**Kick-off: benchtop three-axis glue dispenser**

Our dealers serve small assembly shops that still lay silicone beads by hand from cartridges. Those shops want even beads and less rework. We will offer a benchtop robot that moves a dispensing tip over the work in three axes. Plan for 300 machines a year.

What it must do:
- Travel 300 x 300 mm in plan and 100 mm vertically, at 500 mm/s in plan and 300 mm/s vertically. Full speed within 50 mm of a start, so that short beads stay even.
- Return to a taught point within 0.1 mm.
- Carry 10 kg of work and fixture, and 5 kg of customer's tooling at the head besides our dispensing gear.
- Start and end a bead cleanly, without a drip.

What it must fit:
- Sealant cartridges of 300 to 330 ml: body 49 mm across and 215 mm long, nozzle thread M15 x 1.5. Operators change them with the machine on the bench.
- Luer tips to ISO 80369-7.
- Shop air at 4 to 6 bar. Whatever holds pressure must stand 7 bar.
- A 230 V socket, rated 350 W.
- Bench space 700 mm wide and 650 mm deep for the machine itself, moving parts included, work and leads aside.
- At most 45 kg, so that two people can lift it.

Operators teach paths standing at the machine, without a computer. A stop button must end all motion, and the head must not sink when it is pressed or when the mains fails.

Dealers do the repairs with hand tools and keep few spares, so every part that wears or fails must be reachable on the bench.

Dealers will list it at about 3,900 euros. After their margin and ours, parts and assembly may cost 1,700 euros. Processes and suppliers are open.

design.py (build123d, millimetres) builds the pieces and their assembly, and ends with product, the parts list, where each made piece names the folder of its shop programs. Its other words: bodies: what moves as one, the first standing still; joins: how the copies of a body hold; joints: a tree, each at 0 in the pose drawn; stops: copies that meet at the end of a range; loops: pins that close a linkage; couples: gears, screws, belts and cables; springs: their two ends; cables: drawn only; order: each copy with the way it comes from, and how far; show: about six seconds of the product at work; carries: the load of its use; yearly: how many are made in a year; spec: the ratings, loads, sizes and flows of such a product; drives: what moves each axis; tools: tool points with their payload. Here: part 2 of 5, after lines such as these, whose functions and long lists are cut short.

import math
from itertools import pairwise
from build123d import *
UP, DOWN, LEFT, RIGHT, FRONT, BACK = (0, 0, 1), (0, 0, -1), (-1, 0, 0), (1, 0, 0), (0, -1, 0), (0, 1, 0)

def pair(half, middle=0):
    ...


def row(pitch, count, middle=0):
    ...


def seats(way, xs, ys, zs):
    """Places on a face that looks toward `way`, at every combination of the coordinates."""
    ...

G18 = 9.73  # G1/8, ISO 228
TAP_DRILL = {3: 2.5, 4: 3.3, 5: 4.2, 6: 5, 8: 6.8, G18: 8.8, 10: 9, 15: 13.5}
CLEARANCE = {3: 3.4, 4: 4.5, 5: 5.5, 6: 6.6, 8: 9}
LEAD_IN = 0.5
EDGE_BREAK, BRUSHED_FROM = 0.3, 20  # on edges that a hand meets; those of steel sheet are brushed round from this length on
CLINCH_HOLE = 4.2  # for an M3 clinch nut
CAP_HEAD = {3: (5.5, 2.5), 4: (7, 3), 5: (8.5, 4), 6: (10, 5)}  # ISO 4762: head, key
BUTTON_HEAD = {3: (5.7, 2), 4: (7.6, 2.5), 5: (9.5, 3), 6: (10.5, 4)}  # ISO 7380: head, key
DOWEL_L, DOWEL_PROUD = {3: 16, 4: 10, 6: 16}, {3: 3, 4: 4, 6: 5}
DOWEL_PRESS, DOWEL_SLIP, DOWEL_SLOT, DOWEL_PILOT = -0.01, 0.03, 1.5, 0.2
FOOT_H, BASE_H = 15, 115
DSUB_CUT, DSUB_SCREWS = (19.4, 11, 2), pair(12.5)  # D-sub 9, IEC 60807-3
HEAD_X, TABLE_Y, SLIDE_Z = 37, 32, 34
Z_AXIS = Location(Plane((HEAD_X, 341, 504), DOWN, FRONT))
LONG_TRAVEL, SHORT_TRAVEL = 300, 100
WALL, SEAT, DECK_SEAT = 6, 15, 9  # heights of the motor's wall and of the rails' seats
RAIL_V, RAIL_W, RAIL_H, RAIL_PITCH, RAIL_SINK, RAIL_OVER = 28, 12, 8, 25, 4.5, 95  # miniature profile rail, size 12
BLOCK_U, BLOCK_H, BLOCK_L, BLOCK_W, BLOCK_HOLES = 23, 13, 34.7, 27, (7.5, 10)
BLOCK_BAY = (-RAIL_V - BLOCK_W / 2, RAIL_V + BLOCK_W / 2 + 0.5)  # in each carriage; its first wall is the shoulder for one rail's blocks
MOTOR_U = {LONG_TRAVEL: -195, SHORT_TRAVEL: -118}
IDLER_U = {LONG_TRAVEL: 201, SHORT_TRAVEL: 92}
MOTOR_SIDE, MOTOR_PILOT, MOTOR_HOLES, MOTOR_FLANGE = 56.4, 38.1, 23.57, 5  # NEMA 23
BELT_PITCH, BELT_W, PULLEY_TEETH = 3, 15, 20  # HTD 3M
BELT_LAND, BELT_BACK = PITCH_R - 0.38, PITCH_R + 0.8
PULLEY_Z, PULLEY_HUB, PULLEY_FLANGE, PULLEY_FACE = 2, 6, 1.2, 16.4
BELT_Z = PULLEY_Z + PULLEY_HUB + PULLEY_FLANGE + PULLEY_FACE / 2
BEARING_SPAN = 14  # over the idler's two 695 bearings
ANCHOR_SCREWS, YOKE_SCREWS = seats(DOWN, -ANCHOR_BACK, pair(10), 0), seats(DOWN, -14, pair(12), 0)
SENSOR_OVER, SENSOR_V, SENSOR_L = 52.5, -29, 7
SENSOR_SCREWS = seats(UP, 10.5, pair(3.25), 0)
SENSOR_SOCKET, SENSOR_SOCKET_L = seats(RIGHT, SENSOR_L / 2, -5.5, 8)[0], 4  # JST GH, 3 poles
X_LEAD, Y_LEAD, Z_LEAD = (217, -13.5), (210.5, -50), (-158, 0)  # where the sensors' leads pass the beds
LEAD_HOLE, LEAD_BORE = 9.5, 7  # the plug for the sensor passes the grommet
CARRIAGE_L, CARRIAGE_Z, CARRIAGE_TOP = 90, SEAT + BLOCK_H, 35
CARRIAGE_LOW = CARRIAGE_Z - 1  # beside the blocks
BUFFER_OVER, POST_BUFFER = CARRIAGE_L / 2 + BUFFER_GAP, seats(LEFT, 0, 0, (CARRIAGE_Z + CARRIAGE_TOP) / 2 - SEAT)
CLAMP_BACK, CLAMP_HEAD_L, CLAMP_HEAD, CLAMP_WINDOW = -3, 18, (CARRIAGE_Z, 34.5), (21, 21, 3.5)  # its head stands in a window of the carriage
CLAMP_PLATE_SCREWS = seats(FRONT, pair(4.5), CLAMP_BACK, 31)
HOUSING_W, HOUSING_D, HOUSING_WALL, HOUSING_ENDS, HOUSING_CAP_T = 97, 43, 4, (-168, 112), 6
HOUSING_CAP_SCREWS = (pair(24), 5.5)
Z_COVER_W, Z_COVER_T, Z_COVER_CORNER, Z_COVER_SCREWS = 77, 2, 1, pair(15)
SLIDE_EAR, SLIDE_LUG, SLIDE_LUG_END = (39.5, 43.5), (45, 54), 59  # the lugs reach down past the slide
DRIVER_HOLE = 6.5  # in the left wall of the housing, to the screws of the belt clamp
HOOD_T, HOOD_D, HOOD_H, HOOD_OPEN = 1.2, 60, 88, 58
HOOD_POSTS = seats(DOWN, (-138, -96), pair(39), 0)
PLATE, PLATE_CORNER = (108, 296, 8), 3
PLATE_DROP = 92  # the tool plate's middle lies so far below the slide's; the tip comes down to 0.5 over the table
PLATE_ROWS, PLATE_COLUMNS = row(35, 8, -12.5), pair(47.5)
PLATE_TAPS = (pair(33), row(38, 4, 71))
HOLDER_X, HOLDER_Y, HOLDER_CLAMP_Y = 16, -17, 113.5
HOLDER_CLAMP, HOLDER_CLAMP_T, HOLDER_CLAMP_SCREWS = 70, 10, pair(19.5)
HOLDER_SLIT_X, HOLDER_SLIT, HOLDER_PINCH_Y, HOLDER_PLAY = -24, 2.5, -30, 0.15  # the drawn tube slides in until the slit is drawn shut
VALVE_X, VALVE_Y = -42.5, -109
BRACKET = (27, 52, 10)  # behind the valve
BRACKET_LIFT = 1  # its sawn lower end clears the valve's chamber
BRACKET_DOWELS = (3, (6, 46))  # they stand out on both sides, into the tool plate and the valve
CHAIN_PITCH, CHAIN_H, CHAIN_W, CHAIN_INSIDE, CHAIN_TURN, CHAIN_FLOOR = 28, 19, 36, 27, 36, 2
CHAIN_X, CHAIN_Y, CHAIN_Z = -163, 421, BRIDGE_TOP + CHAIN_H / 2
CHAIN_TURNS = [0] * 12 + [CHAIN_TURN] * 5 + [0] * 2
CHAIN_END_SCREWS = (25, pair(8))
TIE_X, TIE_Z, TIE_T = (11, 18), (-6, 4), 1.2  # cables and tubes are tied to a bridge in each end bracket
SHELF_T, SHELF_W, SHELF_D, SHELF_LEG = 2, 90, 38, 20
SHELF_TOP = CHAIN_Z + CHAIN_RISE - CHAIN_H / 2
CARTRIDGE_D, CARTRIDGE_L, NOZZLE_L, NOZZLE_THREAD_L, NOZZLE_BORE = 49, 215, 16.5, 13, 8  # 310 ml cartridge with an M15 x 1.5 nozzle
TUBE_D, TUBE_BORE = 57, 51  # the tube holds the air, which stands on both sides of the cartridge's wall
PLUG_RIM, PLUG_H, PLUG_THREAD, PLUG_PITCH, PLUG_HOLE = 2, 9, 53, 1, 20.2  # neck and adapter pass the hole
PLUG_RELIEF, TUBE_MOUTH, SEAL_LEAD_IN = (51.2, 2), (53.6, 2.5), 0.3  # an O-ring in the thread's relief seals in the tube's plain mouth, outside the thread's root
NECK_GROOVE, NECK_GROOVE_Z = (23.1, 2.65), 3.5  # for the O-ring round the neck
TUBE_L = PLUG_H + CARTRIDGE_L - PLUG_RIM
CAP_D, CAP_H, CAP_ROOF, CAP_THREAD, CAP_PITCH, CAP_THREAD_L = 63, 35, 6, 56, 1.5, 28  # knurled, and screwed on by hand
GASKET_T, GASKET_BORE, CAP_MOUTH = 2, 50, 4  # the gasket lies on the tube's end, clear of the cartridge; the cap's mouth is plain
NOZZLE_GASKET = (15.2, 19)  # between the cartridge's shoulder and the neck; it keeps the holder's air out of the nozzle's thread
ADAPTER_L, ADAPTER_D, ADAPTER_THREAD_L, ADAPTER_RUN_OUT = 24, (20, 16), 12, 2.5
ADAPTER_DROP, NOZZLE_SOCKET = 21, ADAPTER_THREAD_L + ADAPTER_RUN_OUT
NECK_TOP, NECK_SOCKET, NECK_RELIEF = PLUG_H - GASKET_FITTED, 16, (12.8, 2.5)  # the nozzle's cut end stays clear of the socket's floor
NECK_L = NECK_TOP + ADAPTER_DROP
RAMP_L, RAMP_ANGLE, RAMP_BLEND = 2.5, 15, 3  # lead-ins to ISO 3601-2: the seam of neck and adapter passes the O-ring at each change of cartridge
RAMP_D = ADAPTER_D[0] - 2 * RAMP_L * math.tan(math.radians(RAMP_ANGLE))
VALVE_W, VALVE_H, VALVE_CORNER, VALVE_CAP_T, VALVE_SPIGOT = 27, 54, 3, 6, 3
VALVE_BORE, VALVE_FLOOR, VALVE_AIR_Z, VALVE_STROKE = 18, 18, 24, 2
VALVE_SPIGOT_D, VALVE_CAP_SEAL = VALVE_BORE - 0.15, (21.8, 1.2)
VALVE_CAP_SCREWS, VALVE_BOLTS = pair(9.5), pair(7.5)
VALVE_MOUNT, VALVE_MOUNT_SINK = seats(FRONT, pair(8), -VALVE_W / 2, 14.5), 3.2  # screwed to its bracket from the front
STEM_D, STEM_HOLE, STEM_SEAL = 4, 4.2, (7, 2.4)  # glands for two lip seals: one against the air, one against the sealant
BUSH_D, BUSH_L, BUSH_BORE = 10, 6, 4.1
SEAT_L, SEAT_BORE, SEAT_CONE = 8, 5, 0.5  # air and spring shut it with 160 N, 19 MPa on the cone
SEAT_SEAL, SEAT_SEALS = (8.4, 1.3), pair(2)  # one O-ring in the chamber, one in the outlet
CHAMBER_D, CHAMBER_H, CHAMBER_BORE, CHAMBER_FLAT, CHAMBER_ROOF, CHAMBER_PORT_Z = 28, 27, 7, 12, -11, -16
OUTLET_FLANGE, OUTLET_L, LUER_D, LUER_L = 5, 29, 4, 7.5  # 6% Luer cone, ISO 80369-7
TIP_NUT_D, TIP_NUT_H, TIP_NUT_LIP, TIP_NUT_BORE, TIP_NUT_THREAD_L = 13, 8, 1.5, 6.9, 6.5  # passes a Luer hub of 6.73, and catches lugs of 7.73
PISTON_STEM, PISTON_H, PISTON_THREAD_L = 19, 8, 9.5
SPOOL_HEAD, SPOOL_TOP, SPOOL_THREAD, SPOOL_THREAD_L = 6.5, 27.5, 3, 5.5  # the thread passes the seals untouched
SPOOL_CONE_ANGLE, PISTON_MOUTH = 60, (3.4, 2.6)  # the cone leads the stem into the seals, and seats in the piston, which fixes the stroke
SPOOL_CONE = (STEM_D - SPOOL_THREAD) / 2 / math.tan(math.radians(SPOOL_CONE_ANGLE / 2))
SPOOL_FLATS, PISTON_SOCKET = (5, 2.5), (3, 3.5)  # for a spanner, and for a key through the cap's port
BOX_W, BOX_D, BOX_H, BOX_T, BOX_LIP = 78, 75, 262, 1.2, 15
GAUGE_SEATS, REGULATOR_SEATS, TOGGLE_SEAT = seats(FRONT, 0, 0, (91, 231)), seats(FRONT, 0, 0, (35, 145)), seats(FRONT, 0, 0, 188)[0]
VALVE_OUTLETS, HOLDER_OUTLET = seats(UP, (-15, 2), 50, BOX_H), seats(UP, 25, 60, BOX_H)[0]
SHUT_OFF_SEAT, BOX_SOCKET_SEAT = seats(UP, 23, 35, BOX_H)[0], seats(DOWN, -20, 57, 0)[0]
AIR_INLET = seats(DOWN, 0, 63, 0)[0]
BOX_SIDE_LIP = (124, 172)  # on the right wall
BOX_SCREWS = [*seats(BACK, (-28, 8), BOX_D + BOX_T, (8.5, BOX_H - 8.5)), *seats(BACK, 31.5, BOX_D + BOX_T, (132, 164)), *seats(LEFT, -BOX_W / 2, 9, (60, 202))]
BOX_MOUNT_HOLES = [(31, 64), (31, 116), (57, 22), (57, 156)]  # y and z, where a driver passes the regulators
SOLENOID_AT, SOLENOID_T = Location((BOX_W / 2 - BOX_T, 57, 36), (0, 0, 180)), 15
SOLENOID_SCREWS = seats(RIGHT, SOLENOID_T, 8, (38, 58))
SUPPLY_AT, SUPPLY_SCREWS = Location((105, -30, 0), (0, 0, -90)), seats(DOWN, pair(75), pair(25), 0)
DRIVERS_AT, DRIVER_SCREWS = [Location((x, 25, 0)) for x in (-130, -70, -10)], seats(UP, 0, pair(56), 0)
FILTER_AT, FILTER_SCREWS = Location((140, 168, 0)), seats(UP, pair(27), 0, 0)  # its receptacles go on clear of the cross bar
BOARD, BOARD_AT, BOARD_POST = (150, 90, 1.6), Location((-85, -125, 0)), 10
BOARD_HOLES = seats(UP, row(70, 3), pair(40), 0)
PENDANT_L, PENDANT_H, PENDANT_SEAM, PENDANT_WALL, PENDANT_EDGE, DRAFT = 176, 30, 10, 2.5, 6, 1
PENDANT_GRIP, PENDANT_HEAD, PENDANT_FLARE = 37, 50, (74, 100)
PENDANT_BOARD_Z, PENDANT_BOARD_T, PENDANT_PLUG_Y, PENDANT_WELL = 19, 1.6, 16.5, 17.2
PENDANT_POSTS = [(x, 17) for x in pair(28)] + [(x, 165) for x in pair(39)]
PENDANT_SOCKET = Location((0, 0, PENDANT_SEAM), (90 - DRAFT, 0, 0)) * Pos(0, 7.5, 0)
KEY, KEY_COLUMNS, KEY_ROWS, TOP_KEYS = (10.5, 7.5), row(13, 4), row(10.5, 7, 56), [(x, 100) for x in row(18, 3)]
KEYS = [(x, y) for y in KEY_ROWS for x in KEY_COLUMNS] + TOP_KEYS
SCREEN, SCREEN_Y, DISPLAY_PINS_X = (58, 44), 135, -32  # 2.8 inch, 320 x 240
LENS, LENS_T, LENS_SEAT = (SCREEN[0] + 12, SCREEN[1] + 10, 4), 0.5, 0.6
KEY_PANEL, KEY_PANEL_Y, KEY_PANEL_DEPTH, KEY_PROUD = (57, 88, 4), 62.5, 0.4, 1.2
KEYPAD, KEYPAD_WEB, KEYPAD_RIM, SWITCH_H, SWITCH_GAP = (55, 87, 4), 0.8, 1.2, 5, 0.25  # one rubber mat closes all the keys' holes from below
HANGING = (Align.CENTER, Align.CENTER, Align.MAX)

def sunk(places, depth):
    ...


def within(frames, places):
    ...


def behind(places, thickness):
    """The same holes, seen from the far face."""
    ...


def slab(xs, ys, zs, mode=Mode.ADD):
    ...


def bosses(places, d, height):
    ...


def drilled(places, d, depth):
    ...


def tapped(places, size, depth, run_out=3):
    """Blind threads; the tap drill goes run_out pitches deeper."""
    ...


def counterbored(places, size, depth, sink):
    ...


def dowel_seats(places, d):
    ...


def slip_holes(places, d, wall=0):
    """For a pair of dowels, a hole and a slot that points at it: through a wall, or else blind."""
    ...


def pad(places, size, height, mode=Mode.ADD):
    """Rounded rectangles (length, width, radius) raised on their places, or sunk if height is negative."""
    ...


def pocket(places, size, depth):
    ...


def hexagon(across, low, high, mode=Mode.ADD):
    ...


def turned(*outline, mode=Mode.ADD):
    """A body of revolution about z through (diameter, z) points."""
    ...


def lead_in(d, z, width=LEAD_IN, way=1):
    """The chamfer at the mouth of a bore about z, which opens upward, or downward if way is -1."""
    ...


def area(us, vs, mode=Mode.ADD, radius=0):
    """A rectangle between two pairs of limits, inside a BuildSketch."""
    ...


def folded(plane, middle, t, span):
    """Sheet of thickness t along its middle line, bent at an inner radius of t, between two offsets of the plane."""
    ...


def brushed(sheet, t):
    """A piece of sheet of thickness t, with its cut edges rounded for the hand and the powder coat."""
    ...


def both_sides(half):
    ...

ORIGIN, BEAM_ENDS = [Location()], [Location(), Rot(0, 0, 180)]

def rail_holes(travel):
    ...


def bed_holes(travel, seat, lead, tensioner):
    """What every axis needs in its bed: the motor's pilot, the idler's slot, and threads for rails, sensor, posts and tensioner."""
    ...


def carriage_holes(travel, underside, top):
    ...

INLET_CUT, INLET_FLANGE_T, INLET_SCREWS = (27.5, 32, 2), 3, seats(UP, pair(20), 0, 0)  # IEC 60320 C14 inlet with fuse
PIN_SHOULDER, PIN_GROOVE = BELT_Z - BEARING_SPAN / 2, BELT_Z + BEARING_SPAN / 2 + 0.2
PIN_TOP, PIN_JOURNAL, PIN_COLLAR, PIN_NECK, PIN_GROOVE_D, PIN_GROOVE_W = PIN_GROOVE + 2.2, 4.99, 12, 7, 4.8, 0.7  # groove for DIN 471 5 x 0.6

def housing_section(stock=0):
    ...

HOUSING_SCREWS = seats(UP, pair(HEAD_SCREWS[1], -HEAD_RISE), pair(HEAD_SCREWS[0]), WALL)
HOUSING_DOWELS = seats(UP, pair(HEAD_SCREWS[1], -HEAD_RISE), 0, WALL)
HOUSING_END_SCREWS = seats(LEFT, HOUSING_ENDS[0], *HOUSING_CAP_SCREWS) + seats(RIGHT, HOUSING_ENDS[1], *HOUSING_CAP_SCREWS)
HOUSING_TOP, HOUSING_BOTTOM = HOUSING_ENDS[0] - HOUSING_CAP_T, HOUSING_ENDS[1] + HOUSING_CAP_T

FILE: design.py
Z_COVER_HOLES = seats(UP, (HOUSING_TOP + HOUSING_CAP_T / 2, HOUSING_BOTTOM - HOUSING_CAP_T / 2), Z_COVER_SCREWS, Z_COVER_T)


def make_z_housing():
    with BuildPart() as housing:
        extrude(Plane.YZ.offset(HOUSING_ENDS[0]) * housing_section(), amount=HOUSING_ENDS[1] - HOUSING_ENDS[0])
        bed_holes(SHORT_TRAVEL, SEAT, Z_LEAD, YOKE_SCREWS)
        slip_holes(HOUSING_DOWELS, 4, WALL)
        drilled(within(Pos(-SLIDE_Z, -HOUSING_W / 2 - CLAMP_BACK, 0), CLAMP_PLATE_SCREWS), DRIVER_HOLE, HOUSING_WALL)
        drilled(HOUSING_SCREWS, CLEARANCE[4], WALL)
        drilled(HOOD_POSTS, 4, WALL)
        tapped(HOUSING_END_SCREWS, 4, 8)
    return housing.part


CAP_BUFFER = seats(DOWN, -RAIL_V, SEAT + POST_BUFFER[0].position.Z, 0)  # used in the lower cap


def make_z_end_cap():
    t, ledge = HOUSING_CAP_T, HOUSING_D - Z_COVER_T
    with BuildPart() as cap:
        with BuildSketch():
            area(pair(HOUSING_W / 2), (0, HOUSING_D), radius=1)
            area(pair(Z_COVER_W / 2 + 0.5), (ledge, HOUSING_D), Mode.SUBTRACT)
        extrude(amount=t)
        drilled(seats(UP, *HOUSING_CAP_SCREWS, t), CLEARANCE[4], t)
        tapped(seats(BACK, Z_COVER_SCREWS, ledge, t / 2), 3, 7)
        drilled(CAP_BUFFER, 4, t)
    return cap.part


def make_z_cover():
    with BuildPart() as cover:
        with BuildSketch():
            area((HOUSING_TOP, HOUSING_BOTTOM), pair(Z_COVER_W / 2), radius=Z_COVER_CORNER)
        extrude(amount=Z_COVER_T)
        chamfer(cover.edges().filter_by(Plane.XY), EDGE_BREAK)
        drilled(Z_COVER_HOLES, CLEARANCE[3], Z_COVER_T)
    return cover.part


LUG_DOWELS = seats(UP, 0, PLATE_COLUMNS, SLIDE_LUG[1])


def make_z_slide():
    inner, outer = SLIDE_EAR
    with BuildPart() as slide:
        with BuildSketch(Plane.YZ):
            Polygon(*both_sides([(outer, CARRIAGE_LOW), (outer, SLIDE_LUG[0]), (PLATE[0] / 2, SLIDE_LUG[0]), (PLATE[0] / 2, SLIDE_LUG[1]),
                                 (inner, SLIDE_LUG[1]), (inner, CARRIAGE_TOP)]), align=None)
            area(BLOCK_BAY, (CARRIAGE_LOW, CARRIAGE_Z), Mode.SUBTRACT)
        extrude(amount=CARRIAGE_L / 2, both=True)
        for s in (-1, 1):
            slab((CARRIAGE_L / 2, SLIDE_LUG_END), (s * inner, s * PLATE[0] / 2), SLIDE_LUG)
        carriage_holes(SHORT_TRAVEL, CARRIAGE_Z, SLIDE_LUG[1])
        drilled(seats(UP, [PLATE_DROP - y for y in PLATE_ROWS[5:]], PLATE_COLUMNS, SLIDE_LUG[1]), 5, SLIDE_LUG[1] - SLIDE_LUG[0])
        dowel_seats(LUG_DOWELS, 4)
    return slide.part


HOOD_AT = Location(Plane((HOUSING_TOP, 0, -HOOD_D), BACK, UP))  # on the Z axis: x to the right, y up from the head's top, z to the front
HOOD_HOLES = behind(within(HOOD_AT.inverse(), sunk(HOOD_POSTS, -HOOD_D)), 0)
HOOD_MOTOR_TOP = HOUSING_TOP - MOTOR_U[SHORT_TRAVEL] + HOOD_OPEN / 2
SHELF_Y = SHELF_TOP - Z_AXIS.position.Z + HOUSING_TOP


def make_z_motor_cover():
    t, half, reach = HOOD_T, HOUSING_W / 2, HOOD_D - 0.5
    side = half - t / 2
    with BuildPart() as cover:
        folded(Plane.XZ, [(-side, reach), (-side, -t / 2), (side, -t / 2), (side, reach)], t, (3 * t, HOOD_H))
        folded(Plane.YZ, [(-t / 2, reach), (-t / 2, -t / 2), (-10, -t / 2)], t, pair(half - 3 * t))
        slab(pair(half), (-t, 0), (2 * t, reach))  # the roof and the sides close the corners
        for s in (-1, 1):
            slab(pair(t / 2, s * side), (-3 * t, -t - 0.5), (2 * t, reach))
        slab(pair(HOOD_OPEN / 2), (-HOOD_H, HOOD_MOTOR_TOP), (-t, 0), Mode.SUBTRACT)  # the motor's tail and brake stand out here
        drilled(HOOD_HOLES, CLEARANCE[4], t)
        drilled(seats(UP, 0, HOUSING_TOP - Z_LEAD[0], 0), LEAD_HOLE, t)  # for the home sensor's lead
    return cover.part


def chain_places():
    """The pin of each link, and last the moving end's."""
    places = [Location((CHAIN_X - CHAIN_PITCH, CHAIN_Y, CHAIN_Z))]
    for turn in CHAIN_TURNS + [0]:
        places.append(places[-1] * Pos(CHAIN_PITCH, 0, 0) * Rot(0, -turn, 0))
    return places[1:]


CHAIN_TOW = within(chain_places()[-1], seats(DOWN, *CHAIN_END_SCREWS, CHAIN_H / 2))


def make_chain_bracket():
    t = SHELF_T
    leg, shelf = -HOOD_T - t / 2, SHELF_Y - t / 2
    with BuildPart() as bracket:
        folded(Plane.YZ, [(SHELF_Y - SHELF_LEG, leg), (shelf, leg), (shelf, -HOOD_T - SHELF_D)], t, pair(SHELF_W / 2))
        slab(pair(HOOD_OPEN / 2 + 1), (SHELF_Y - SHELF_LEG, SHELF_Y), (-HOOD_T - 3 * t, 0), Mode.SUBTRACT)
        drilled(sunk(HOOD_HOLES[:2], HOOD_T), CLEARANCE[4], t)
        drilled(within((Z_AXIS * HOOD_AT).inverse(), CHAIN_TOW), CLINCH_HOLE, t)
    return bracket.part


HOLDER_CLAMP_SEATS = seats(DOWN, [HOLDER_X + x for x in HOLDER_CLAMP_SCREWS], HOLDER_CLAMP_Y, 0)
PLATE_DOWELS = seats(DOWN, PLATE_COLUMNS, PLATE_DROP, 0)
PLATE_VALVE_DOWELS = seats(UP, VALVE_X + BRACKET_DOWELS[0], [VALVE_Y + z for z in BRACKET_DOWELS[1]], PLATE[2])


def make_tool_plate():
    width, height, t = PLATE
    with BuildPart() as plate:
        pad(ORIGIN, (width, height, PLATE_CORNER), t)
        counterbored(seats(UP, PLATE_COLUMNS, PLATE_ROWS, t), 5, t, 5)
        drilled(seats(UP, *PLATE_TAPS, t), 6, t)
        drilled(HOLDER_CLAMP_SEATS, CLEARANCE[4], t)
        slip_holes(PLATE_DOWELS, 4)
        slip_holes(PLATE_VALVE_DOWELS, 3)
    return plate.part


# ---- Cartridge holder

HOLDER_BORE, HOLDER_PINCH = TUBE_D + HOLDER_PLAY, seats(LEFT, -HOLDER_CLAMP / 2, HOLDER_PINCH_Y, 0)


def make_holder_clamp():
    half, top = HOLDER_CLAMP / 2, HOLDER_CLAMP_T / 2
    with BuildPart() as clamp:
        with BuildSketch():
            RectangleRounded(HOLDER_CLAMP, HOLDER_CLAMP, 1)
            Circle(HOLDER_BORE / 2, mode=Mode.SUBTRACT)
            area(pair(HOLDER_SLIT / 2, HOLDER_SLIT_X), (-half, 0), Mode.SUBTRACT)
        extrude(amount=HOLDER_CLAMP_T / 2, both=True)
        lead_in(HOLDER_BORE, top)
        tapped(HOLDER_PINCH, 4, 21.5, 2)
        drilled(HOLDER_PINCH, CLEARANCE[4], half + HOLDER_SLIT_X)
        tapped(seats(BACK, HOLDER_CLAMP_SCREWS, half, 0), 4, 9.5)
    return clamp.part


PLUG_SOCKET = PLUG_H - PLUG_RIM + 4  # depth of the tube's inside thread with its run-out


def make_holder_tube():
    neck, (mouth_d, mouth_l) = TUBE_L - CAP_THREAD_L, TUBE_MOUTH
    with BuildPart() as tube:
        turned((mouth_d, 0), (TUBE_D, 0), (TUBE_D, neck), (CAP_THREAD, neck), (CAP_THREAD, TUBE_L - 1), (CAP_THREAD - 2, TUBE_L),
               (TUBE_BORE, TUBE_L), (TUBE_BORE, PLUG_SOCKET), (PLUG_THREAD, PLUG_SOCKET), (PLUG_THREAD, mouth_l), (mouth_d, mouth_l))
        lead_in(mouth_d, 0, SEAL_LEAD_IN, -1)
    return tube.part


def make_holder_plug():
    (relief_d, relief_w), (groove_d, groove_w) = PLUG_RELIEF, NECK_GROOVE
    low, high = pair(groove_w / 2, NECK_GROOVE_Z)
    with BuildPart() as plug:
        turned((PLUG_HOLE, 0), (TUBE_D - 2, 0), (TUBE_D, 1), (TUBE_D, PLUG_RIM), (relief_d, PLUG_RIM), (relief_d, PLUG_RIM + relief_w),
               (PLUG_THREAD, PLUG_RIM + relief_w), (PLUG_THREAD, PLUG_H - 0.7), (PLUG_THREAD - 1.4, PLUG_H), (PLUG_HOLE, PLUG_H))
        turned((0, low), (groove_d, low), (groove_d, high), (0, high), mode=Mode.SUBTRACT)
        lead_in(PLUG_HOLE, PLUG_H, 2 * LEAD_IN)
    return plug.part


CAP_RELIEF = (CAP_THREAD + 0.6, 4)  # the thread's relief, which keeps the gasket in


def make_holder_cap():
    skirt, (relief_d, relief_w) = CAP_ROOF - CAP_H, CAP_RELIEF
    with BuildPart() as cap:
        turned((G18, 0), (relief_d, 0), (relief_d, -relief_w), (CAP_THREAD, -relief_w), (CAP_THREAD, skirt + CAP_MOUTH), (relief_d, skirt + CAP_MOUTH),
               (relief_d, skirt), (CAP_D - 1, skirt), (CAP_D, skirt + 0.5), (CAP_D, CAP_ROOF - 2), (CAP_D - 4, CAP_ROOF), (G18, CAP_ROOF))
    return cap.part


def make_holder_gasket():
    with BuildPart() as gasket:
        with BuildSketch():
            Circle(CAP_RELIEF[0] / 2)
            Circle(GASKET_BORE / 2, mode=Mode.SUBTRACT)
        extrude(amount=GASKET_T)
    return gasket.part


def make_nozzle_gasket():
    bore, outside = NOZZLE_GASKET
    with BuildPart() as gasket:
        with BuildSketch():
            Circle(outside / 2)
            Circle(bore / 2, mode=Mode.SUBTRACT)
        extrude(amount=GASKET_T)
    return gasket.part


def nozzle_seat(depth):
    return [(TAP_DRILL[15], -depth), (TAP_DRILL[15], -ADAPTER_THREAD_L), (15, -ADAPTER_THREAD_L), (15, 0)]  # M15 x 1.5


def blend(body, d, z):
    """Rounds the edge of diameter d where a lead-in meets the face that seals."""
    fillet([e for e in body.edges().filter_by(GeomType.CIRCLE) if math.dist((2 * e.radius, e.arc_center.Z), (d, z)) < 0.01], RAMP_BLEND)


def make_outlet_neck():
    """Its top presses a gasket on the cartridge's shoulder, and its own shoulder seals on the adapter."""
    end, (relief_d, relief_w) = 1 - NECK_L - ADAPTER_THREAD_L, NECK_RELIEF
    with BuildPart() as neck:
        turned((ADAPTER_D[0], 0), (ADAPTER_D[0], RAMP_L - NECK_L), (RAMP_D, -NECK_L), (relief_d, -NECK_L), (relief_d, -NECK_L - relief_w), (15, -NECK_L - relief_w),
               (15, end + 1), (13, end), (NOZZLE_BORE, end), (NOZZLE_BORE, -NECK_SOCKET), *nozzle_seat(NECK_SOCKET))
        blend(neck, ADAPTER_D[0], RAMP_L - NECK_L)
    return neck.part


def make_outlet_adapter():
    with BuildPart() as adapter:
        turned((RAMP_D, 0), (ADAPTER_D[0], -RAMP_L), (ADAPTER_D[0], -ADAPTER_THREAD_L), (ADAPTER_D[1], -ADAPTER_L), (G18, -ADAPTER_L), (G18, -NOZZLE_SOCKET),
               *nozzle_seat(NOZZLE_SOCKET))
        blend(adapter, ADAPTER_D[0], -RAMP_L)
    return adapter.part


# ---- Valve

BRACKET_SCREWS = seats(DOWN, PLATE_COLUMNS[0], PLATE_ROWS[1:3], 0)
VALVE_CAP_SEATS = seats(UP, VALVE_CAP_SCREWS, VALVE_CAP_SCREWS, 0)
VALVE_BOLT_SEATS = seats(DOWN, VALVE_BOLTS, VALVE_BOLTS, 0)
VALVE_AIR_PORT = seats(FRONT, 0, -VALVE_W / 2, VALVE_AIR_Z)
VALVE_FLUID_PORT = seats(FRONT, 0, -CHAMBER_FLAT, CHAMBER_PORT_Z)
VALVE_DOWELS = seats(BACK, BRACKET_DOWELS[0], VALVE_W / 2, BRACKET_DOWELS[1])


def make_valve_bracket():
    width, height, t = BRACKET
    with BuildPart() as bracket:
        slab(pair(width / 2), (VALVE_W / 2, VALVE_W / 2 + t), (BRACKET_LIFT, height))
        drilled(sunk(VALVE_MOUNT, VALVE_W), 3, t)
        drilled(sunk(VALVE_DOWELS, -t), 3 + DOWEL_PRESS, t)
        drilled(seats(BACK, PLATE_COLUMNS[0] - VALVE_X, VALVE_W / 2 + t, [y - VALVE_Y for y in PLATE_ROWS[1:3]]), 5, t)
    return bracket.part


def make_valve_cylinder():
    top, bottom = seats(UP, 0, 0, VALVE_H), seats(DOWN, 0, 0, 0)
    with BuildPart() as body:
        pad(ORIGIN, (VALVE_W, VALVE_W, VALVE_CORNER), VALVE_H)
        drilled(top, VALVE_BORE, VALVE_H - VALVE_FLOOR)
        drilled(top, *VALVE_CAP_SEAL)
        lead_in(VALVE_BORE, VALVE_H - VALVE_CAP_SEAL[1])
        drilled(bottom, STEM_HOLE, VALVE_FLOOR)
        drilled(bottom, STEM_SEAL[0], BUSH_L / 2 + STEM_SEAL[1])
        drilled(bottom, BUSH_D, BUSH_L / 2)
        lead_in(STEM_SEAL[0], BUSH_L / 2, SEAL_LEAD_IN, -1)
        drilled(VALVE_AIR_PORT, 5, VALVE_W / 2)
        counterbored(VALVE_MOUNT, 3, VALVE_W, VALVE_MOUNT_SINK)
        slip_holes(VALVE_DOWELS, 3)
        tapped(sunk(VALVE_CAP_SEATS, -VALVE_H), 3, 7)
        tapped(VALVE_BOLT_SEATS, 3, 9)
    return body.part


def make_valve_cap():
    with BuildPart() as cap:
        pad(ORIGIN, (VALVE_W, VALVE_W, VALVE_CORNER), VALVE_CAP_T)
        bosses(seats(DOWN, 0, 0, 0), VALVE_SPIGOT_D, VALVE_SPIGOT)
        drilled(seats(UP, 0, 0, VALVE_CAP_T), 5, VALVE_CAP_T + VALVE_SPIGOT)
        counterbored(sunk(VALVE_CAP_SEATS, -VALVE_CAP_T), 3, VALVE_CAP_T, 3.2)
    return cap.part


PISTON_D, PISTON_GROOVE = VALVE_BORE - 0.1, (14.6, 2.65)


def make_valve_piston():
    top, (groove_d, groove_w) = PISTON_STEM + PISTON_H, PISTON_GROOVE
    low, high = pair(groove_w / 2, PISTON_STEM + PISTON_H / 2)
    with BuildPart() as piston:
        turned((0, 0), (7.4, 0), (8, 0.3), (8, PISTON_STEM), (PISTON_D - 1, PISTON_STEM), (PISTON_D, PISTON_STEM + 0.5), (PISTON_D, top), (0, top))
        turned((groove_d, low), (VALVE_BORE, low), (VALVE_BORE, high), (groove_d, high), mode=Mode.SUBTRACT)
        tapped(seats(DOWN, 0, 0, 0), SPOOL_THREAD, PISTON_THREAD_L)
        drilled(seats(DOWN, 0, 0, 0), *PISTON_MOUTH)
        turned((0, 0), (STEM_D, 0), (SPOOL_THREAD, SPOOL_CONE), (0, SPOOL_CONE), mode=Mode.SUBTRACT)
        hexagon(PISTON_SOCKET[0], top - PISTON_SOCKET[1], top, Mode.SUBTRACT)
        drilled(seats(UP, 0, 0, top), PISTON_SOCKET[0] - 0.1, PISTON_SOCKET[1] + 1.5)
    return piston.part


SPRING_WIRE, SPRING_D, SPRING_COILS, SPRING_FREE = 1.2, 13, 6, 30


def make_valve_spring():
    with BuildPart() as spring:
        with BuildSketch():
            Circle(SPRING_D / 2)
            Circle(SPRING_D / 2 - SPRING_WIRE, mode=Mode.SUBTRACT)
        extrude(amount=VALVE_STROKE + PISTON_STEM)
    return spring.part


SEAT_Z = SEAT_CONE - CHAMBER_H - SEAT_L / 2  # the inner edge of the cone on which the spool shuts
SPOOL_END, SPOOL_SHOULDER = SEAT_Z - 4, VALVE_FLOOR + VALVE_STROKE


def make_valve_spool():
    with BuildPart() as spool:
        turned((0, SPOOL_END), (SPOOL_HEAD, SPOOL_END), (SPOOL_HEAD, SEAT_Z - (SPOOL_HEAD - SEAT_BORE) / 2), (STEM_D, SEAT_Z + (SEAT_BORE - STEM_D) / 2),
               (STEM_D, SPOOL_SHOULDER), (SPOOL_THREAD, SPOOL_SHOULDER + SPOOL_CONE), (SPOOL_THREAD, SPOOL_TOP - 0.4), (SPOOL_THREAD - 0.8, SPOOL_TOP), (0, SPOOL_TOP))
        for s in (-1, 1):
            slab(pair(SPOOL_HEAD), (s * SPOOL_FLATS[0] / 2, s * SPOOL_HEAD), (SPOOL_END, SPOOL_END + SPOOL_FLATS[1]), Mode.SUBTRACT)
    return spool.part


def pilot_ring(length):
    """The outside of a ring that lines up two bodies of the valve."""
    d, half = BUSH_D - 0.04, length / 2
    return [(d - 0.8, -half), (d, 0.4 - half), (d, half - 0.4), (d - 0.8, half)]


def make_valve_bush():
    with BuildPart() as bush:
        turned((BUSH_BORE, -BUSH_L / 2), *pilot_ring(BUSH_L), (BUSH_BORE, BUSH_L / 2))
    return bush.part


def make_valve_seat():
    half, (groove_d, groove_w) = SEAT_L / 2, SEAT_SEAL
    with BuildPart() as seat:
        turned((SEAT_BORE, SEAT_CONE - half), (SEAT_BORE + 2 * SEAT_CONE, -half), *pilot_ring(SEAT_L), (SEAT_BORE, half))
        for low, high in (pair(groove_w / 2, z) for z in SEAT_SEALS):
            turned((groove_d, low), (BUSH_D, low), (BUSH_D, high), (groove_d, high), mode=Mode.SUBTRACT)
    return seat.part


def make_valve_chamber():
    seal_d, seal_z, half, shoulder = STEM_SEAL[0], -BUSH_L / 2 - STEM_SEAL[1], BUSH_L / 2, SEAT_L / 2 - CHAMBER_H
    with BuildPart() as chamber:
        turned((BUSH_D, 0), (CHAMBER_D, 0), (CHAMBER_D, -CHAMBER_H), (BUSH_D + 2 * LEAD_IN, -CHAMBER_H), (BUSH_D, LEAD_IN - CHAMBER_H), (BUSH_D, shoulder), (CHAMBER_BORE, shoulder),
               (CHAMBER_BORE, CHAMBER_ROOF), (STEM_HOLE, CHAMBER_ROOF), (STEM_HOLE, seal_z), (seal_d, seal_z), (seal_d, -half), (BUSH_D, -half))
        lead_in(seal_d, -half, SEAL_LEAD_IN)
        slab(pair(CHAMBER_D / 2), (-CHAMBER_D / 2, -CHAMBER_FLAT), (-CHAMBER_H, 0), Mode.SUBTRACT)
        drilled(VALVE_FLUID_PORT, G18, 7.5)
        drilled(VALVE_FLUID_PORT, TAP_DRILL[G18], CHAMBER_FLAT - 1)
        drilled(behind(VALVE_BOLT_SEATS, 0), CLEARANCE[3], CHAMBER_H)
    return chamber.part


OUTLET_CAVITY, OUTLET_BORE = (8, 11), 2.5


def make_valve_outlet():
    tip, (cavity_d, cavity_l) = -OUTLET_L - LUER_L, OUTLET_CAVITY
    with BuildPart() as outlet:
        turned((BUSH_D + 2 * LEAD_IN, 0), (CHAMBER_D, 0), (CHAMBER_D, -OUTLET_FLANGE), (15, -OUTLET_FLANGE), (15, -18), (10, -20.5), (10, -OUTLET_L),
               (LUER_D + 0.06 * LUER_L, -OUTLET_L), (LUER_D, tip), (OUTLET_BORE, tip), (OUTLET_BORE, -cavity_l), (cavity_d, -cavity_l),
               (cavity_d, -SEAT_L / 2), (BUSH_D, -SEAT_L / 2), (BUSH_D, -LEAD_IN))
        drilled(behind(VALVE_BOLT_SEATS, 0), CLEARANCE[3], OUTLET_FLANGE)
    return outlet.part


def make_tip_nut():
    """Its lip holds the tip on the wet cone against the sealant's pressure."""
    run_out = TIP_NUT_H - TIP_NUT_THREAD_L
    with BuildPart() as nut:
        turned((TIP_NUT_BORE, 0), (TIP_NUT_BORE, -TIP_NUT_LIP), (TIP_NUT_D - 2, -TIP_NUT_LIP), (TIP_NUT_D, 1 - TIP_NUT_LIP), (TIP_NUT_D, TIP_NUT_H),
               (10, TIP_NUT_H), (10, run_out), (TAP_DRILL[10], run_out), (TAP_DRILL[10], 0))
    return nut.part


# ---- Regulator box

BOX_MOUNT_SEATS = [seats(RIGHT, BOX_W / 2, y, z)[0] for y, z in BOX_MOUNT_HOLES]
SOLENOID_NUTS = within(SOLENOID_AT, behind(SOLENOID_SCREWS, SOLENOID_T + BOX_T))


def regulator_panel_sheet():
    """Front, top, bottom and right wall, which hangs on the column, and a flange at the left. It carries all that is plumbed."""
    t, inside = BOX_T, BOX_W / 2 - BOX_T
    front, rear, low, high, left, right = t / 2, BOX_D - t / 2, t / 2, BOX_H - t / 2, t / 2 - inside, inside + t / 2
    span = (3 * t - inside, BOX_W / 2 - 3 * t)
    with BuildPart() as panel:
        folded(Plane.YZ, [(rear, BOX_LIP), (rear, low), (front, low), (front, high), (rear, high), (rear, BOX_H - BOX_LIP)], t, span)
        folded(Plane.XY, [(left, BOX_LIP + 1), (left, front), (right, front), (right, BOX_D - 4 * t)], t, (3 * t, BOX_H - 3 * t))
        folded(Plane.XY, [(right, BOX_D / 2), (right, rear), (BOX_W / 2 - BOX_LIP, rear)], t, BOX_SIDE_LIP)
        slab(pair(t / 2, right), (2 * t, BOX_D - 2 * t), (0, BOX_H))  # the right wall, the top and the bottom close the corners
        for z in (low, high):
            slab(pair(inside - 0.5), (2 * t, BOX_D - 2 * t), pair(t / 2, z))
        for places, d in ((GAUGE_SEATS, 40.4), (REGULATOR_SEATS, 30.4), ([TOGGLE_SEAT, SHUT_OFF_SEAT, BOX_SOCKET_SEAT, HOLDER_OUTLET, AIR_INLET], 12.2), (VALVE_OUTLETS, 10.2)):
            drilled(places, d, t)
        drilled(sunk(BOX_SCREWS, t) + SOLENOID_NUTS, CLINCH_HOLE, t)
        drilled(BOX_MOUNT_SEATS, CLEARANCE[4], t)
    return panel.part


def make_regulator_panel():
    return brushed(regulator_panel_sheet(), BOX_T)

def regulator_cover_sheet():
    """Left wall and back. It carries nothing, and comes off with the box on its column."""
    t = BOX_T
    left, rear = (t - BOX_W) / 2, BOX_D + t / 2
    with BuildPart() as cover:
        folded(Plane.XY, [(left, 0), (left, rear), (BOX_W / 2, rear)], t, (0, BOX_H))
        drilled(BOX_SCREWS, 3.8, t)
    return cover.part


def make_regulator_cover():
    return brushed(regulator_cover_sheet(), BOX_T)


# ---- Boards and pendant

def make_motion_board():
    length, width, t = BOARD
    with BuildPart() as board:
        slab(pair(length / 2), pair(width / 2), (0, t))
        drilled(sunk(BOARD_HOLES, -t), 3.2, t)
    return board.part


def pendant_outline(inset, z):
    with BuildSketch(Plane.XY.offset(z)) as outline:
        Polygon(*both_sides([(PENDANT_GRIP, 0), (PENDANT_GRIP, PENDANT_FLARE[0]), (PENDANT_HEAD, PENDANT_FLARE[1]), (PENDANT_HEAD, PENDANT_L)]), align=None)
        fillet([v for v in outline.vertices() if 1 < v.Y < PENDANT_L - 1], 45)
        fillet([v for v in outline.vertices() if not 1 < v.Y < PENDANT_L - 1], 12)
        if inset:
            offset(amount=-inset)
    return outline.sketch


def pendant_posts(way, z):
    return [seats(way, x, y, z)[0] for x, y in PENDANT_POSTS]


def pendant_half(to, inset=0):
    """The solid from the seam up or down to the height `to`; with an inset, the room inside it."""
    way = 1 if to > PENDANT_SEAM else -1
    with BuildPart() as half:
        extrude(pendant_outline(inset, PENDANT_SEAM), amount=abs(to - PENDANT_SEAM) - inset, dir=(0, 0, way), taper=DRAFT)
        fillet(half.edges().group_by(Axis.Z)[-1 if way > 0 else 0], PENDANT_EDGE - inset)
    return half.part


def drafted(places, d, height, mode=Mode.ADD):
    with Locations(*sunk(places, -height)):
        Cone(d / 2, d / 2 - height * math.tan(math.radians(DRAFT)), height, align=HANGING, mode=mode)


def screw_wells():
    with BuildPart() as wells:
        drafted(pendant_posts(UP, 0), 6.8, PENDANT_WELL)
    return wells.part


def make_pendant_back():
    wall, rise = PENDANT_WALL, PENDANT_BOARD_Z - PENDANT_WALL
    outside, room, wells = pendant_half(0), pendant_half(0, wall), screw_wells()
    with BuildPart() as shell:
        add(outside)
        extrude(pendant_outline(wall / 2 + 0.1, PENDANT_SEAM), amount=1.2)  # the lip that locates the front
        extrude(pendant_outline(wall, PENDANT_SEAM), amount=1.2, mode=Mode.SUBTRACT)
        add(room, mode=Mode.SUBTRACT)
        drafted(pendant_posts(UP, wall), 9.8, rise)
        with BuildSketch(*[Plane(p) for p in seats(UP, 0, row(32, 3, 72), wall)]):  # ribs under the keys
            SlotOverall(8, 1.5, rotation=90)
        extrude(amount=rise, taper=0.6)
        add(wells, mode=Mode.SUBTRACT)
        drilled(pendant_posts(DOWN, 0), 3.3, PENDANT_BOARD_Z)
    return shell.part


def pendant_room():
    """The inside of the front, with the rebate for the back's lip."""
    inside = pendant_half(PENDANT_H, PENDANT_WALL)
    with BuildPart() as room:
        add(inside)
        extrude(pendant_outline(PENDANT_WALL / 2 - 0.1, PENDANT_SEAM), amount=1.5)
    return room.part


def make_pendant_front():
    wall, board = PENDANT_WALL, PENDANT_BOARD_Z + PENDANT_BOARD_T
    outside, room = pendant_half(PENDANT_H), pendant_room()
    with BuildPart() as shell:
        add(outside)
        add(room, mode=Mode.SUBTRACT)
        drafted(pendant_posts(DOWN, PENDANT_H - wall), 5.8, PENDANT_H - wall - board)
        drilled(pendant_posts(DOWN, board), 2.3, PENDANT_H - wall - board)
        pocket([Pos(x, y, PENDANT_H) for x, y in KEYS], (KEY[0] + 0.8, KEY[1] + 0.8, 1.9), wall)
        pocket([Pos(0, SCREEN_Y, PENDANT_H)], (SCREEN[0] + 0.6, SCREEN[1] + 0.6, 1), wall)
        pocket([Pos(0, SCREEN_Y, PENDANT_H)], LENS, LENS_SEAT)
        pocket([Pos(0, KEY_PANEL_Y, PENDANT_H)], KEY_PANEL, KEY_PANEL_DEPTH)
        pocket([PENDANT_SOCKET], DSUB_CUT, wall)
        drilled(within(PENDANT_SOCKET, seats(UP, DSUB_SCREWS, 0, 0)), CLEARANCE[3], wall)
    return shell.part


def make_pendant_lens():
    with BuildPart() as lens:
        pad(ORIGIN, (LENS[0] - 0.4, LENS[1] - 0.4, LENS[2]), LENS_T)
    return lens.part


KEYPAD_ROOF = PENDANT_H - PENDANT_WALL


def make_pendant_keypad():
    """Its rim and posts stand on the board and hold the web against the shell; each key has a plunger over its switch."""
    board, web = PENDANT_BOARD_Z + PENDANT_BOARD_T, KEYPAD_ROOF - KEYPAD_WEB
    with BuildPart() as keypad:
        with BuildSketch(Plane((0, KEY_PANEL_Y, KEYPAD_ROOF))):
            RectangleRounded(*KEYPAD)
        extrude(amount=board - KEYPAD_ROOF, taper=DRAFT)
        with BuildSketch(Plane((0, KEY_PANEL_Y, board))):
            RectangleRounded(KEYPAD[0] - 2 * KEYPAD_RIM, KEYPAD[1] - 2 * KEYPAD_RIM, KEYPAD[2] - KEYPAD_RIM)
        extrude(amount=web - board, taper=DRAFT, mode=Mode.SUBTRACT)
        drafted(seats(DOWN, [(a + b) / 2 for a, b in pairwise(KEY_COLUMNS)], [(a + b) / 2 for a, b in pairwise(KEY_ROWS)], web), 1.8, web - board)
        drafted([seats(DOWN, x, y, web)[0] for x, y in KEYS], 3.5, web - board - SWITCH_H - SWITCH_GAP)
        with BuildSketch(*[Plane((x, y, KEYPAD_ROOF)) for x, y in KEYS]):
            RectangleRounded(*KEY, 1.5)
        extrude(amount=PENDANT_WALL + KEY_PROUD, taper=DRAFT)
        fillet(keypad.edges().group_by(Axis.Z)[-1], 0.5)
    return keypad.part


PENDANT_BOARD_EDGE = both_sides([(PENDANT_GRIP - 4, 12), (PENDANT_GRIP - 4, 78), (PENDANT_HEAD - 5, 104), (PENDANT_HEAD - 5, 167), (PENDANT_HEAD - 9, 171)])


def make_pendant_board():
    with BuildPart() as board:
        with BuildSketch():
            Polygon(*PENDANT_BOARD_EDGE, align=None)
        extrude(amount=PENDANT_BOARD_T)
        drilled(pendant_posts(DOWN, 0), 3.2, PENDANT_BOARD_T)
    return board.part


# ---- Standard fasteners

def shank(size, length):
    return [(size, 0), (size, 0.12 * size - length), (0.76 * size, -length), (0, -length)]


def make_cap_screw(size, length):
    head, key = CAP_HEAD[size]
    with BuildPart() as screw:
        turned((0, size), (0.9 * head, size), (head, 0.9 * size), (head, 0), *shank(size, length))
        hexagon(key, 0.45 * size, size, Mode.SUBTRACT)
    return screw.part


def make_button_screw(size, length):
    (head, key), height = BUTTON_HEAD[size], 0.55 * size
    with BuildPart() as screw:
        with BuildSketch(Plane.XZ):
            with BuildLine():
                crown = RadiusArc((0.21 * head, height), (head / 2, 0.15 * height), 0.6 * head)
                Polyline(crown @ 1, (head / 2, 0), *[(d / 2, z) for d, z in shank(size, length)], (0, height), crown @ 0)
            make_face()
        revolve(axis=Axis.Z)
        hexagon(key, 0.4 * height, height, Mode.SUBTRACT)
    return screw.part


def make_countersunk_screw():
    with BuildPart() as screw:
        turned((0, 0), (6.72, 0), (3, -1.86), *shank(3, 10)[1:])
        hexagon(2, -1.2, 0, Mode.SUBTRACT)
    return screw.part


def make_dowel(d):
    end, length = d / 10, DOWEL_L[d]
    with BuildPart() as dowel:
        turned((0, 0), (d - 2 * end, 0), (d, end), (d, length - end), (d - 2 * end, length), (0, length))
    return dowel.part


def make_set_screw():
    with BuildPart() as screw:
        turned((0, 0), *shank(4, 5))
        hexagon(2, -2, 0, Mode.SUBTRACT)
    return screw.part


def make_tapping_screw():
    with BuildPart() as screw:
        turned((0, 2.4), (3.6, 2.4), (5.5, 1.4), (5.5, 0), (2.9, 0), (2.9, -7.2), (0.6, -9.5), (0, -9.5))
        slab(pair(1.4), pair(0.35), (1.1, 2.4), Mode.SUBTRACT)
        slab(pair(0.35), pair(1.4), (1.1, 2.4), Mode.SUBTRACT)
    return screw.part


def make_nut(size, across, height):
    with BuildPart() as nut:
        hexagon(across, 0, height)
        turned((size, 0), (across, 0), (1.16 * across, 0.45), (1.16 * across, height - 0.45), (across, height), (size, height), mode=Mode.INTERSECT)
    return nut.part


FLANGE_NUT_H, LUG_T, TOOTH_WASHER_T = 4.6, 0.8, 0.5


def make_flange_nut():
    with BuildPart() as nut:
        turned((0, 0), (10, 0), (10, 0.8), (7, 1.4), (0, 1.4))
        hexagon(7, 0, FLANGE_NUT_H)
        drilled(seats(DOWN, 0, 0, 0), 4, FLANGE_NUT_H)
    return nut.part


def make_clinch_nut():
    with BuildPart() as nut:
        turned((3, -0.9), (CLINCH_HOLE, -0.9), (CLINCH_HOLE, 0), (6.3, 0), (6.3, 1.5), (3, 1.5))
    return nut.part


def make_ring(bore, outside, height):
    """A spacer or a bearing's ring."""
    with BuildPart() as ring:
        turned((bore, 0), (outside, 0), (outside, height), (bore, height))
    return ring.part


CIRCLIP_T, CIRCLIP_D, CIRCLIP_GAP = 0.6, 7, 0.6
CIRCLIP_LUG_D, CIRCLIP_EYE_D, CIRCLIP_EYE_V = 2.2, 1, 1.3


def make_circlip():
    """Spread with pliers, it goes on along the pin, inside the idler's bore."""
    with BuildPart() as clip:
        with BuildSketch():
            Circle(CIRCLIP_D / 2)
            with Locations(*[(CIRCLIP_D / 2, v) for v in pair(CIRCLIP_EYE_V)]):
                Circle(CIRCLIP_LUG_D / 2)
                Circle(CIRCLIP_EYE_D / 2, mode=Mode.SUBTRACT)
            Circle(PIN_GROOVE_D / 2, mode=Mode.SUBTRACT)
            area((0, CIRCLIP_D), pair(CIRCLIP_GAP / 2), Mode.SUBTRACT)
        extrude(amount=CIRCLIP_T)
    return clip.part


def make_o_ring(bore, cord):
    with BuildPart() as ring:
        Torus((bore + cord) / 2, cord / 2)
    return ring.part


def make_stem_seal():
    """Its lips look toward +z."""
    outside, half = STEM_SEAL[0], STEM_SEAL[1] / 2 - 0.1
    with BuildPart() as seal:
        turned((STEM_D, -half), (outside, -half), (outside, half), (outside - 0.8, half), (outside - 0.8, -0.3), (STEM_D + 0.8, -0.3), (STEM_D + 0.8, half), (STEM_D, half))
    return seal.part


def make_board_standoff():
    with BuildPart() as post:
        hexagon(5.5, 0, BOARD_POST)
        drilled(seats(DOWN, 0, 0, 0), 3, BOARD_POST)
    return post.part


def make_cover_standoff():
    with BuildPart() as post:
        hexagon(7, 0, HOOD_D)
        turned((0, 0), *shank(4, 6))
        drilled(seats(UP, 0, 0, HOOD_D), 4, 10)
    return post.part


def make_foot():
    with BuildPart() as foot:
        turned((0, FOOT_H), (33, FOOT_H), (35, FOOT_H - 1), (40, 2), (40, 0), *shank(8, 12))
    return foot.part


def make_buffer(d, length):
    with BuildPart() as buffer:
        turned((0, length), (d - 2, length), (d, length - 1), (d, 0), *shank(4, 6))
    return buffer.part


def make_grommet(bore, hole, panel):
    with BuildPart() as grommet:
        turned((bore, 1.5), (hole + 2, 1.5), (hole + 3, 0), (hole, 0), (hole, -panel), (hole + 2, -panel), (hole, -panel - 1.5), (bore, -panel - 1.5))
    return grommet.part


# ---- Bought parts of the axes

def rail_bar(length, play, mode):
    w, waist, h = RAIL_W / 2 + play, 5 + play, RAIL_H
    with BuildSketch(Plane.YZ) as section:
        Polygon(*both_sides([(w, -play), (w, 0.45 * h), (waist, 0.58 * h), (waist, 0.68 * h), (w, 0.8 * h), (w, 0.95 * h + play), (w - 0.4, h + play)]), align=None)
    extrude(section.sketch, amount=length / 2, both=True, mode=mode)


def make_rail(travel):
    holes = seats(UP, rail_holes(travel), 0, RAIL_H)
    with BuildPart() as rail:
        rail_bar(travel + RAIL_OVER, 0, Mode.ADD)
        drilled(holes, 3.5, RAIL_H)
        drilled(holes, 6, RAIL_SINK)
    return rail.part


BLOCK_THREADS = seats(UP, pair(BLOCK_HOLES[0]), pair(BLOCK_HOLES[1]), BLOCK_H)


def make_guide_block():
    with BuildPart() as block:
        slab(pair(10.85), pair(BLOCK_W / 2), (3, BLOCK_H))
        slab(pair(BLOCK_L / 2), pair(13.1), (3, BLOCK_H - 0.5))
        rail_bar(BLOCK_L, 0.05, Mode.SUBTRACT)
        drilled(BLOCK_THREADS, 3, 3.5)
    return block.part


BRAKE_D, BRAKE_L = 54, 29


def make_motor(length, brake=False):
    half, corners = MOTOR_SIDE / 2, seats(UP, pair(MOTOR_HOLES), pair(MOTOR_HOLES), 0)
    with BuildPart() as motor:
        slab(pair(half), pair(half), (-length, 0))
        chamfer(motor.edges().filter_by(Axis.Z), 3)
        pocket(seats(UP, pair(half), pair(half), -MOTOR_FLANGE), (19, 19, 4.8), length)
        turned((0, 0), (MOTOR_PILOT, 0), (MOTOR_PILOT, 1.6 - LEAD_IN), (MOTOR_PILOT - 2 * LEAD_IN, 1.6), (0, 1.6))
        drilled(corners, 5.1, MOTOR_FLANGE)
        drilled(sunk(ORIGIN, -1.6), 8.1, 21.6)
        slab((half, half + 3), pair(7), pair(4.5, 8 - length))  # the leads' socket
        if brake:
            bosses(seats(DOWN, 0, 0, -length), BRAKE_D, BRAKE_L)
            slab((BRAKE_D / 2 - 1, BRAKE_D / 2 + 3), pair(4), pair(3, -8 - length))  # the brake's socket
    return motor.part


def make_motor_shaft():
    with BuildPart() as shaft:
        turned((0, -19.9), (8, -19.9), (8, 20.5), (7, 21), (0, 21))
        slab((3.5, 4), pair(4), (PULLEY_Z, 21), Mode.SUBTRACT)
    return shaft.part


def toothed_rim(flange_d):
    low, high = pair(PULLEY_FACE / 2, BELT_Z)
    with BuildSketch(Plane.XY.offset(low)) as teeth:
        Circle(BELT_LAND)
        with PolarLocations(BELT_LAND, PULLEY_TEETH, 180 / PULLEY_TEETH):
            SlotOverall(2.56, 2, mode=Mode.SUBTRACT)
    extrude(teeth.sketch, amount=PULLEY_FACE)
    bosses(seats(DOWN, 0, 0, low) + seats(UP, 0, 0, high), flange_d, PULLEY_FLANGE)


SET_SCREWS = seats(RIGHT, 8.5, 0, PULLEY_Z + PULLEY_HUB / 2) + seats(BACK, 0, 9, PULLEY_Z + PULLEY_HUB / 2)


def make_drive_pulley():
    with BuildPart() as pulley:
        toothed_rim(23)
        bosses(seats(UP, 0, 0, PULLEY_Z), 18, PULLEY_HUB)
        drilled(seats(DOWN, 0, 0, 0), 8, 30)
        drilled(sunk(SET_SCREWS, -1), 4, 8)
    return pulley.part


IDLER_BEARINGS = seats(DOWN, 0, 0, PIN_SHOULDER + 4) + seats(UP, 0, 0, PIN_SHOULDER + BEARING_SPAN - 4)


def make_idler_pulley():
    with BuildPart() as pulley:
        toothed_rim(23)
        drilled(seats(DOWN, 0, 0, 0), 11, 30)
        drilled(sunk(IDLER_BEARINGS, -10), 12.985, 10)
    return pulley.part


def make_belt(travel, clamp_u):
    """An endless belt round its two pulleys, its teeth in step with the clamp."""
    first, last = MOTOR_U[travel], IDLER_U[travel]
    steps = range(math.ceil((first + 8 - clamp_u) / BELT_PITCH), math.floor((last - 8 - clamp_u) / BELT_PITCH))
    tooth = ((-0.9, 0), (-0.45, 1), (0.45, 1), (0.9, 0))
    run = [(first, BELT_LAND), *[(clamp_u + BELT_PITCH * (k + 0.5) + u, BELT_LAND - depth) for k in steps for u, depth in tooth], (last, BELT_LAND)]
    with BuildPart() as belt:
        with BuildSketch(Plane.XY.offset(BELT_Z)):
            with Locations(((first + last) / 2, 0)):
                SlotCenterToCenter(last - first, 2 * BELT_BACK)
            Polygon(*[(u, -v) for u, v in run], *reversed(run), align=None, mode=Mode.SUBTRACT)
            with Locations((first, 0), (last, 0)):
                Circle(BELT_LAND, mode=Mode.SUBTRACT)
        extrude(amount=BELT_W / 2, both=True)
    return belt.part


SENSOR_FOOT = 2.5


def make_home_sensor():
    with BuildPart() as sensor:
        slab(pair(SENSOR_L / 2), pair(6.5), (0, 12))
        slab((0, 14), pair(6.5), (0, SENSOR_FOOT))
        slab(pair(SENSOR_L / 2), (-8.5, -6.5), (3, 12))
        slab(pair(SENSOR_L / 2), pair(2.5), (4, 12), Mode.SUBTRACT)
        pocket([SENSOR_SOCKET], (4.3, 5.1, 0.3), SENSOR_SOCKET_L)
        drilled(sunk(SENSOR_SCREWS, -SENSOR_FOOT), CLEARANCE[3], SENSOR_FOOT)
    return sensor.part


def chain_cheeks(xs, ys, round_at):
    for s in (-1, 1):
        slab(xs, [s * y for y in ys], pair(CHAIN_H / 2))
        bosses(seats(BACK if s > 0 else FRONT, round_at, s * ys[0], 0), CHAIN_H, ys[1] - ys[0])


def chain_piece(pins, eyes, middle):
    """Inner cheeks with pins at x = 0, outer cheeks with eyes one pitch on, and a closed frame between them."""
    inside, outside, split = CHAIN_INSIDE / 2, CHAIN_W / 2, (CHAIN_INSIDE + CHAIN_W) / 4
    slab(middle, pair(outside), pair(CHAIN_H / 2))
    slab(middle, pair(inside), pair(CHAIN_H / 2 - CHAIN_FLOOR), Mode.SUBTRACT)
    if pins:
        chain_cheeks((0, middle[0]), (inside, split - 0.1), 0)
        bosses(seats(BACK, 0, inside, 0) + seats(FRONT, 0, -inside, 0), 6, outside - inside - 0.5)
    if eyes:
        chain_cheeks((middle[1], CHAIN_PITCH), (split + 0.1, outside), CHAIN_PITCH)
        drilled(seats(BACK, CHAIN_PITCH, outside, 0), 6.2, CHAIN_W)


def make_chain_link():
    with BuildPart() as link:
        chain_piece(True, True, (10, CHAIN_PITCH - 10))
        for y in pair(CHAIN_INSIDE / 2):  # the inner crossbar clips off here, so that plugged leads are laid in
            slab((10, CHAIN_PITCH - 10), pair(0.25, y), (CHAIN_H / 2 - 0.6, CHAIN_H / 2), Mode.SUBTRACT)
    return link.part


def tie_bridge(x, up):
    """up is 1 where the bracket's floor lies below its middle, and -1 where above."""
    floor = up * (CHAIN_FLOOR - CHAIN_H / 2)
    slab(pair(2, x), pair(CHAIN_INSIDE / 2 + 1.5), (floor, up * CHAIN_H), Mode.SUBTRACT)
    slab(pair(3.8, x), pair(11), (floor, up * (TIE_Z[0] + 2)))
    slab(pair(2, x), pair(11), (floor, up * TIE_Z[0]), Mode.SUBTRACT)


def make_cable_tie():
    with BuildPart() as tie:
        with BuildSketch(Plane.YZ):
            area(pair(CHAIN_INSIDE / 2 + TIE_T), (TIE_Z[0] - TIE_T, TIE_Z[1] + TIE_T), radius=2 + TIE_T)
            area(pair(CHAIN_INSIDE / 2), TIE_Z, Mode.SUBTRACT, 2)
        extrude(amount=1.8, both=True)
        slab(pair(3.1), pair(3.2), (TIE_Z[1], TIE_Z[1] + 4.6))
    return tie.part


def make_chain_fixed_end():
    half = CHAIN_H / 2
    with BuildPart() as end:
        chain_piece(False, True, (-4, CHAIN_PITCH - 10))
        slab((-4, 14), pair(CHAIN_INSIDE / 2), (0, half), Mode.SUBTRACT)
        with BuildSketch(Plane.XZ):
            Polygon((-4, 4 - half), (12, half), (-4, half), align=None)
        extrude(amount=CHAIN_W, both=True, mode=Mode.SUBTRACT)
        tie_bridge(TIE_X[0], 1)
        drilled(seats(DOWN, CHAIN_PITCH - CHAIN_END_SCREWS[0], CHAIN_END_SCREWS[1], -half), CLEARANCE[3], CHAIN_FLOOR)
    return end.part


def make_chain_moving_end():
    half = CHAIN_H / 2
    with BuildPart() as end:
        chain_piece(True, False, (10, 32))
        slab((14, 32), pair(CHAIN_INSIDE / 2), (-half, 0), Mode.SUBTRACT)
        tie_bridge(TIE_X[1], -1)
        drilled(seats(UP, *CHAIN_END_SCREWS, half), CLEARANCE[3], CHAIN_FLOOR)
    return end.part


# ---- Bought electrics

SUPPLY_TERMINALS = row(9.5, 9)  # L, N, earth, three minus, three plus


def make_power_supply():
    with BuildPart() as supply:
        slab(pair(107.5), pair(57.5), (0, 30))
        slab((90.5, 107.5), pair(56.5), (6, 30), Mode.SUBTRACT)
        drilled(seats(UP, row(9, 11, 30), row(9, 10), 30), 5.5, 1)
        drilled(seats(UP, -60, 0, 30), 58, 2)
        bosses(seats(UP, -60, 0, 28), 28, 2)
        drilled(SUPPLY_SCREWS, 4, 5)
    return supply.part


def make_supply_terminals():
    with BuildPart() as strip:
        slab((93, 106), pair(44), (6, 22))
        pocket(seats(UP, 101, SUPPLY_TERMINALS, 22), (14, 8, 0.5), 6)
        bosses(seats(UP, 99.5, SUPPLY_TERMINALS, 16), 6.5, 2.5)
    return strip.part


def make_stepper_driver():
    with BuildPart() as driver:
        slab(pair(17), pair(61), (0, 3))
        slab(pair(17), pair(50), (0, 66))
        for x in (-14, -9):  # cooling ribs
            slab(pair(1.5, x), pair(50), (8, 66), Mode.SUBTRACT)
        for y in pair(26):  # plugs: signals in front, supply and windings behind
            slab((1, 11), pair(17, y), (66, 72))
        drilled(sunk(DRIVER_SCREWS, -3), CLEARANCE[4], 3)
    return driver.part


FILTER_TAB_Z = 18


def make_mains_filter():
    with BuildPart() as unit:
        pad(ORIGIN, (64, 14, 5), 1)
        pad(ORIGIN, (42, 46, 3), 28)
        for x, y in ((-10, 26), (0, 26), (10, 26), (-10, -26), (10, -26)):
            slab(pair(0.4, x), pair(4, y), pair(3.15, FILTER_TAB_Z))
        drilled(sunk(FILTER_SCREWS, -1), CLEARANCE[4], 1)
    return unit.part


def tabbed_body(cut, depth, tabs):
    """The body of a unit behind its cut-out, with its push-on tabs."""
    pad(ORIGIN, (cut[0] - 0.3, cut[1] - 0.3, cut[2]), -depth)
    for x, y in tabs:
        slab(pair(0.4, x), pair(3.15, y), (-depth - 8, -depth))


def make_mains_inlet():
    with BuildPart() as inlet:
        pad(ORIGIN, (50, 36, 4), INLET_FLANGE_T)
        tabbed_body(INLET_CUT, 24, ((-7, 3), (0, 9), (7, 3)))
        pocket([Pos(0, 5, INLET_FLANGE_T)], (24, 16.5, 3), 18)
        pocket([Pos(0, -10.2, INLET_FLANGE_T)], (23, 8, 1), 0.6)
        for x, y in ((-7, 3), (0, 7), (7, 3)):
            slab(pair(1, x), pair(2, y), (-15, -1))
        with Locations(*sunk(INLET_SCREWS, -INLET_FLANGE_T)):
            CounterSinkHole(CLEARANCE[3] / 2, 6.72 / 2, INLET_FLANGE_T, 90)
    return inlet.part
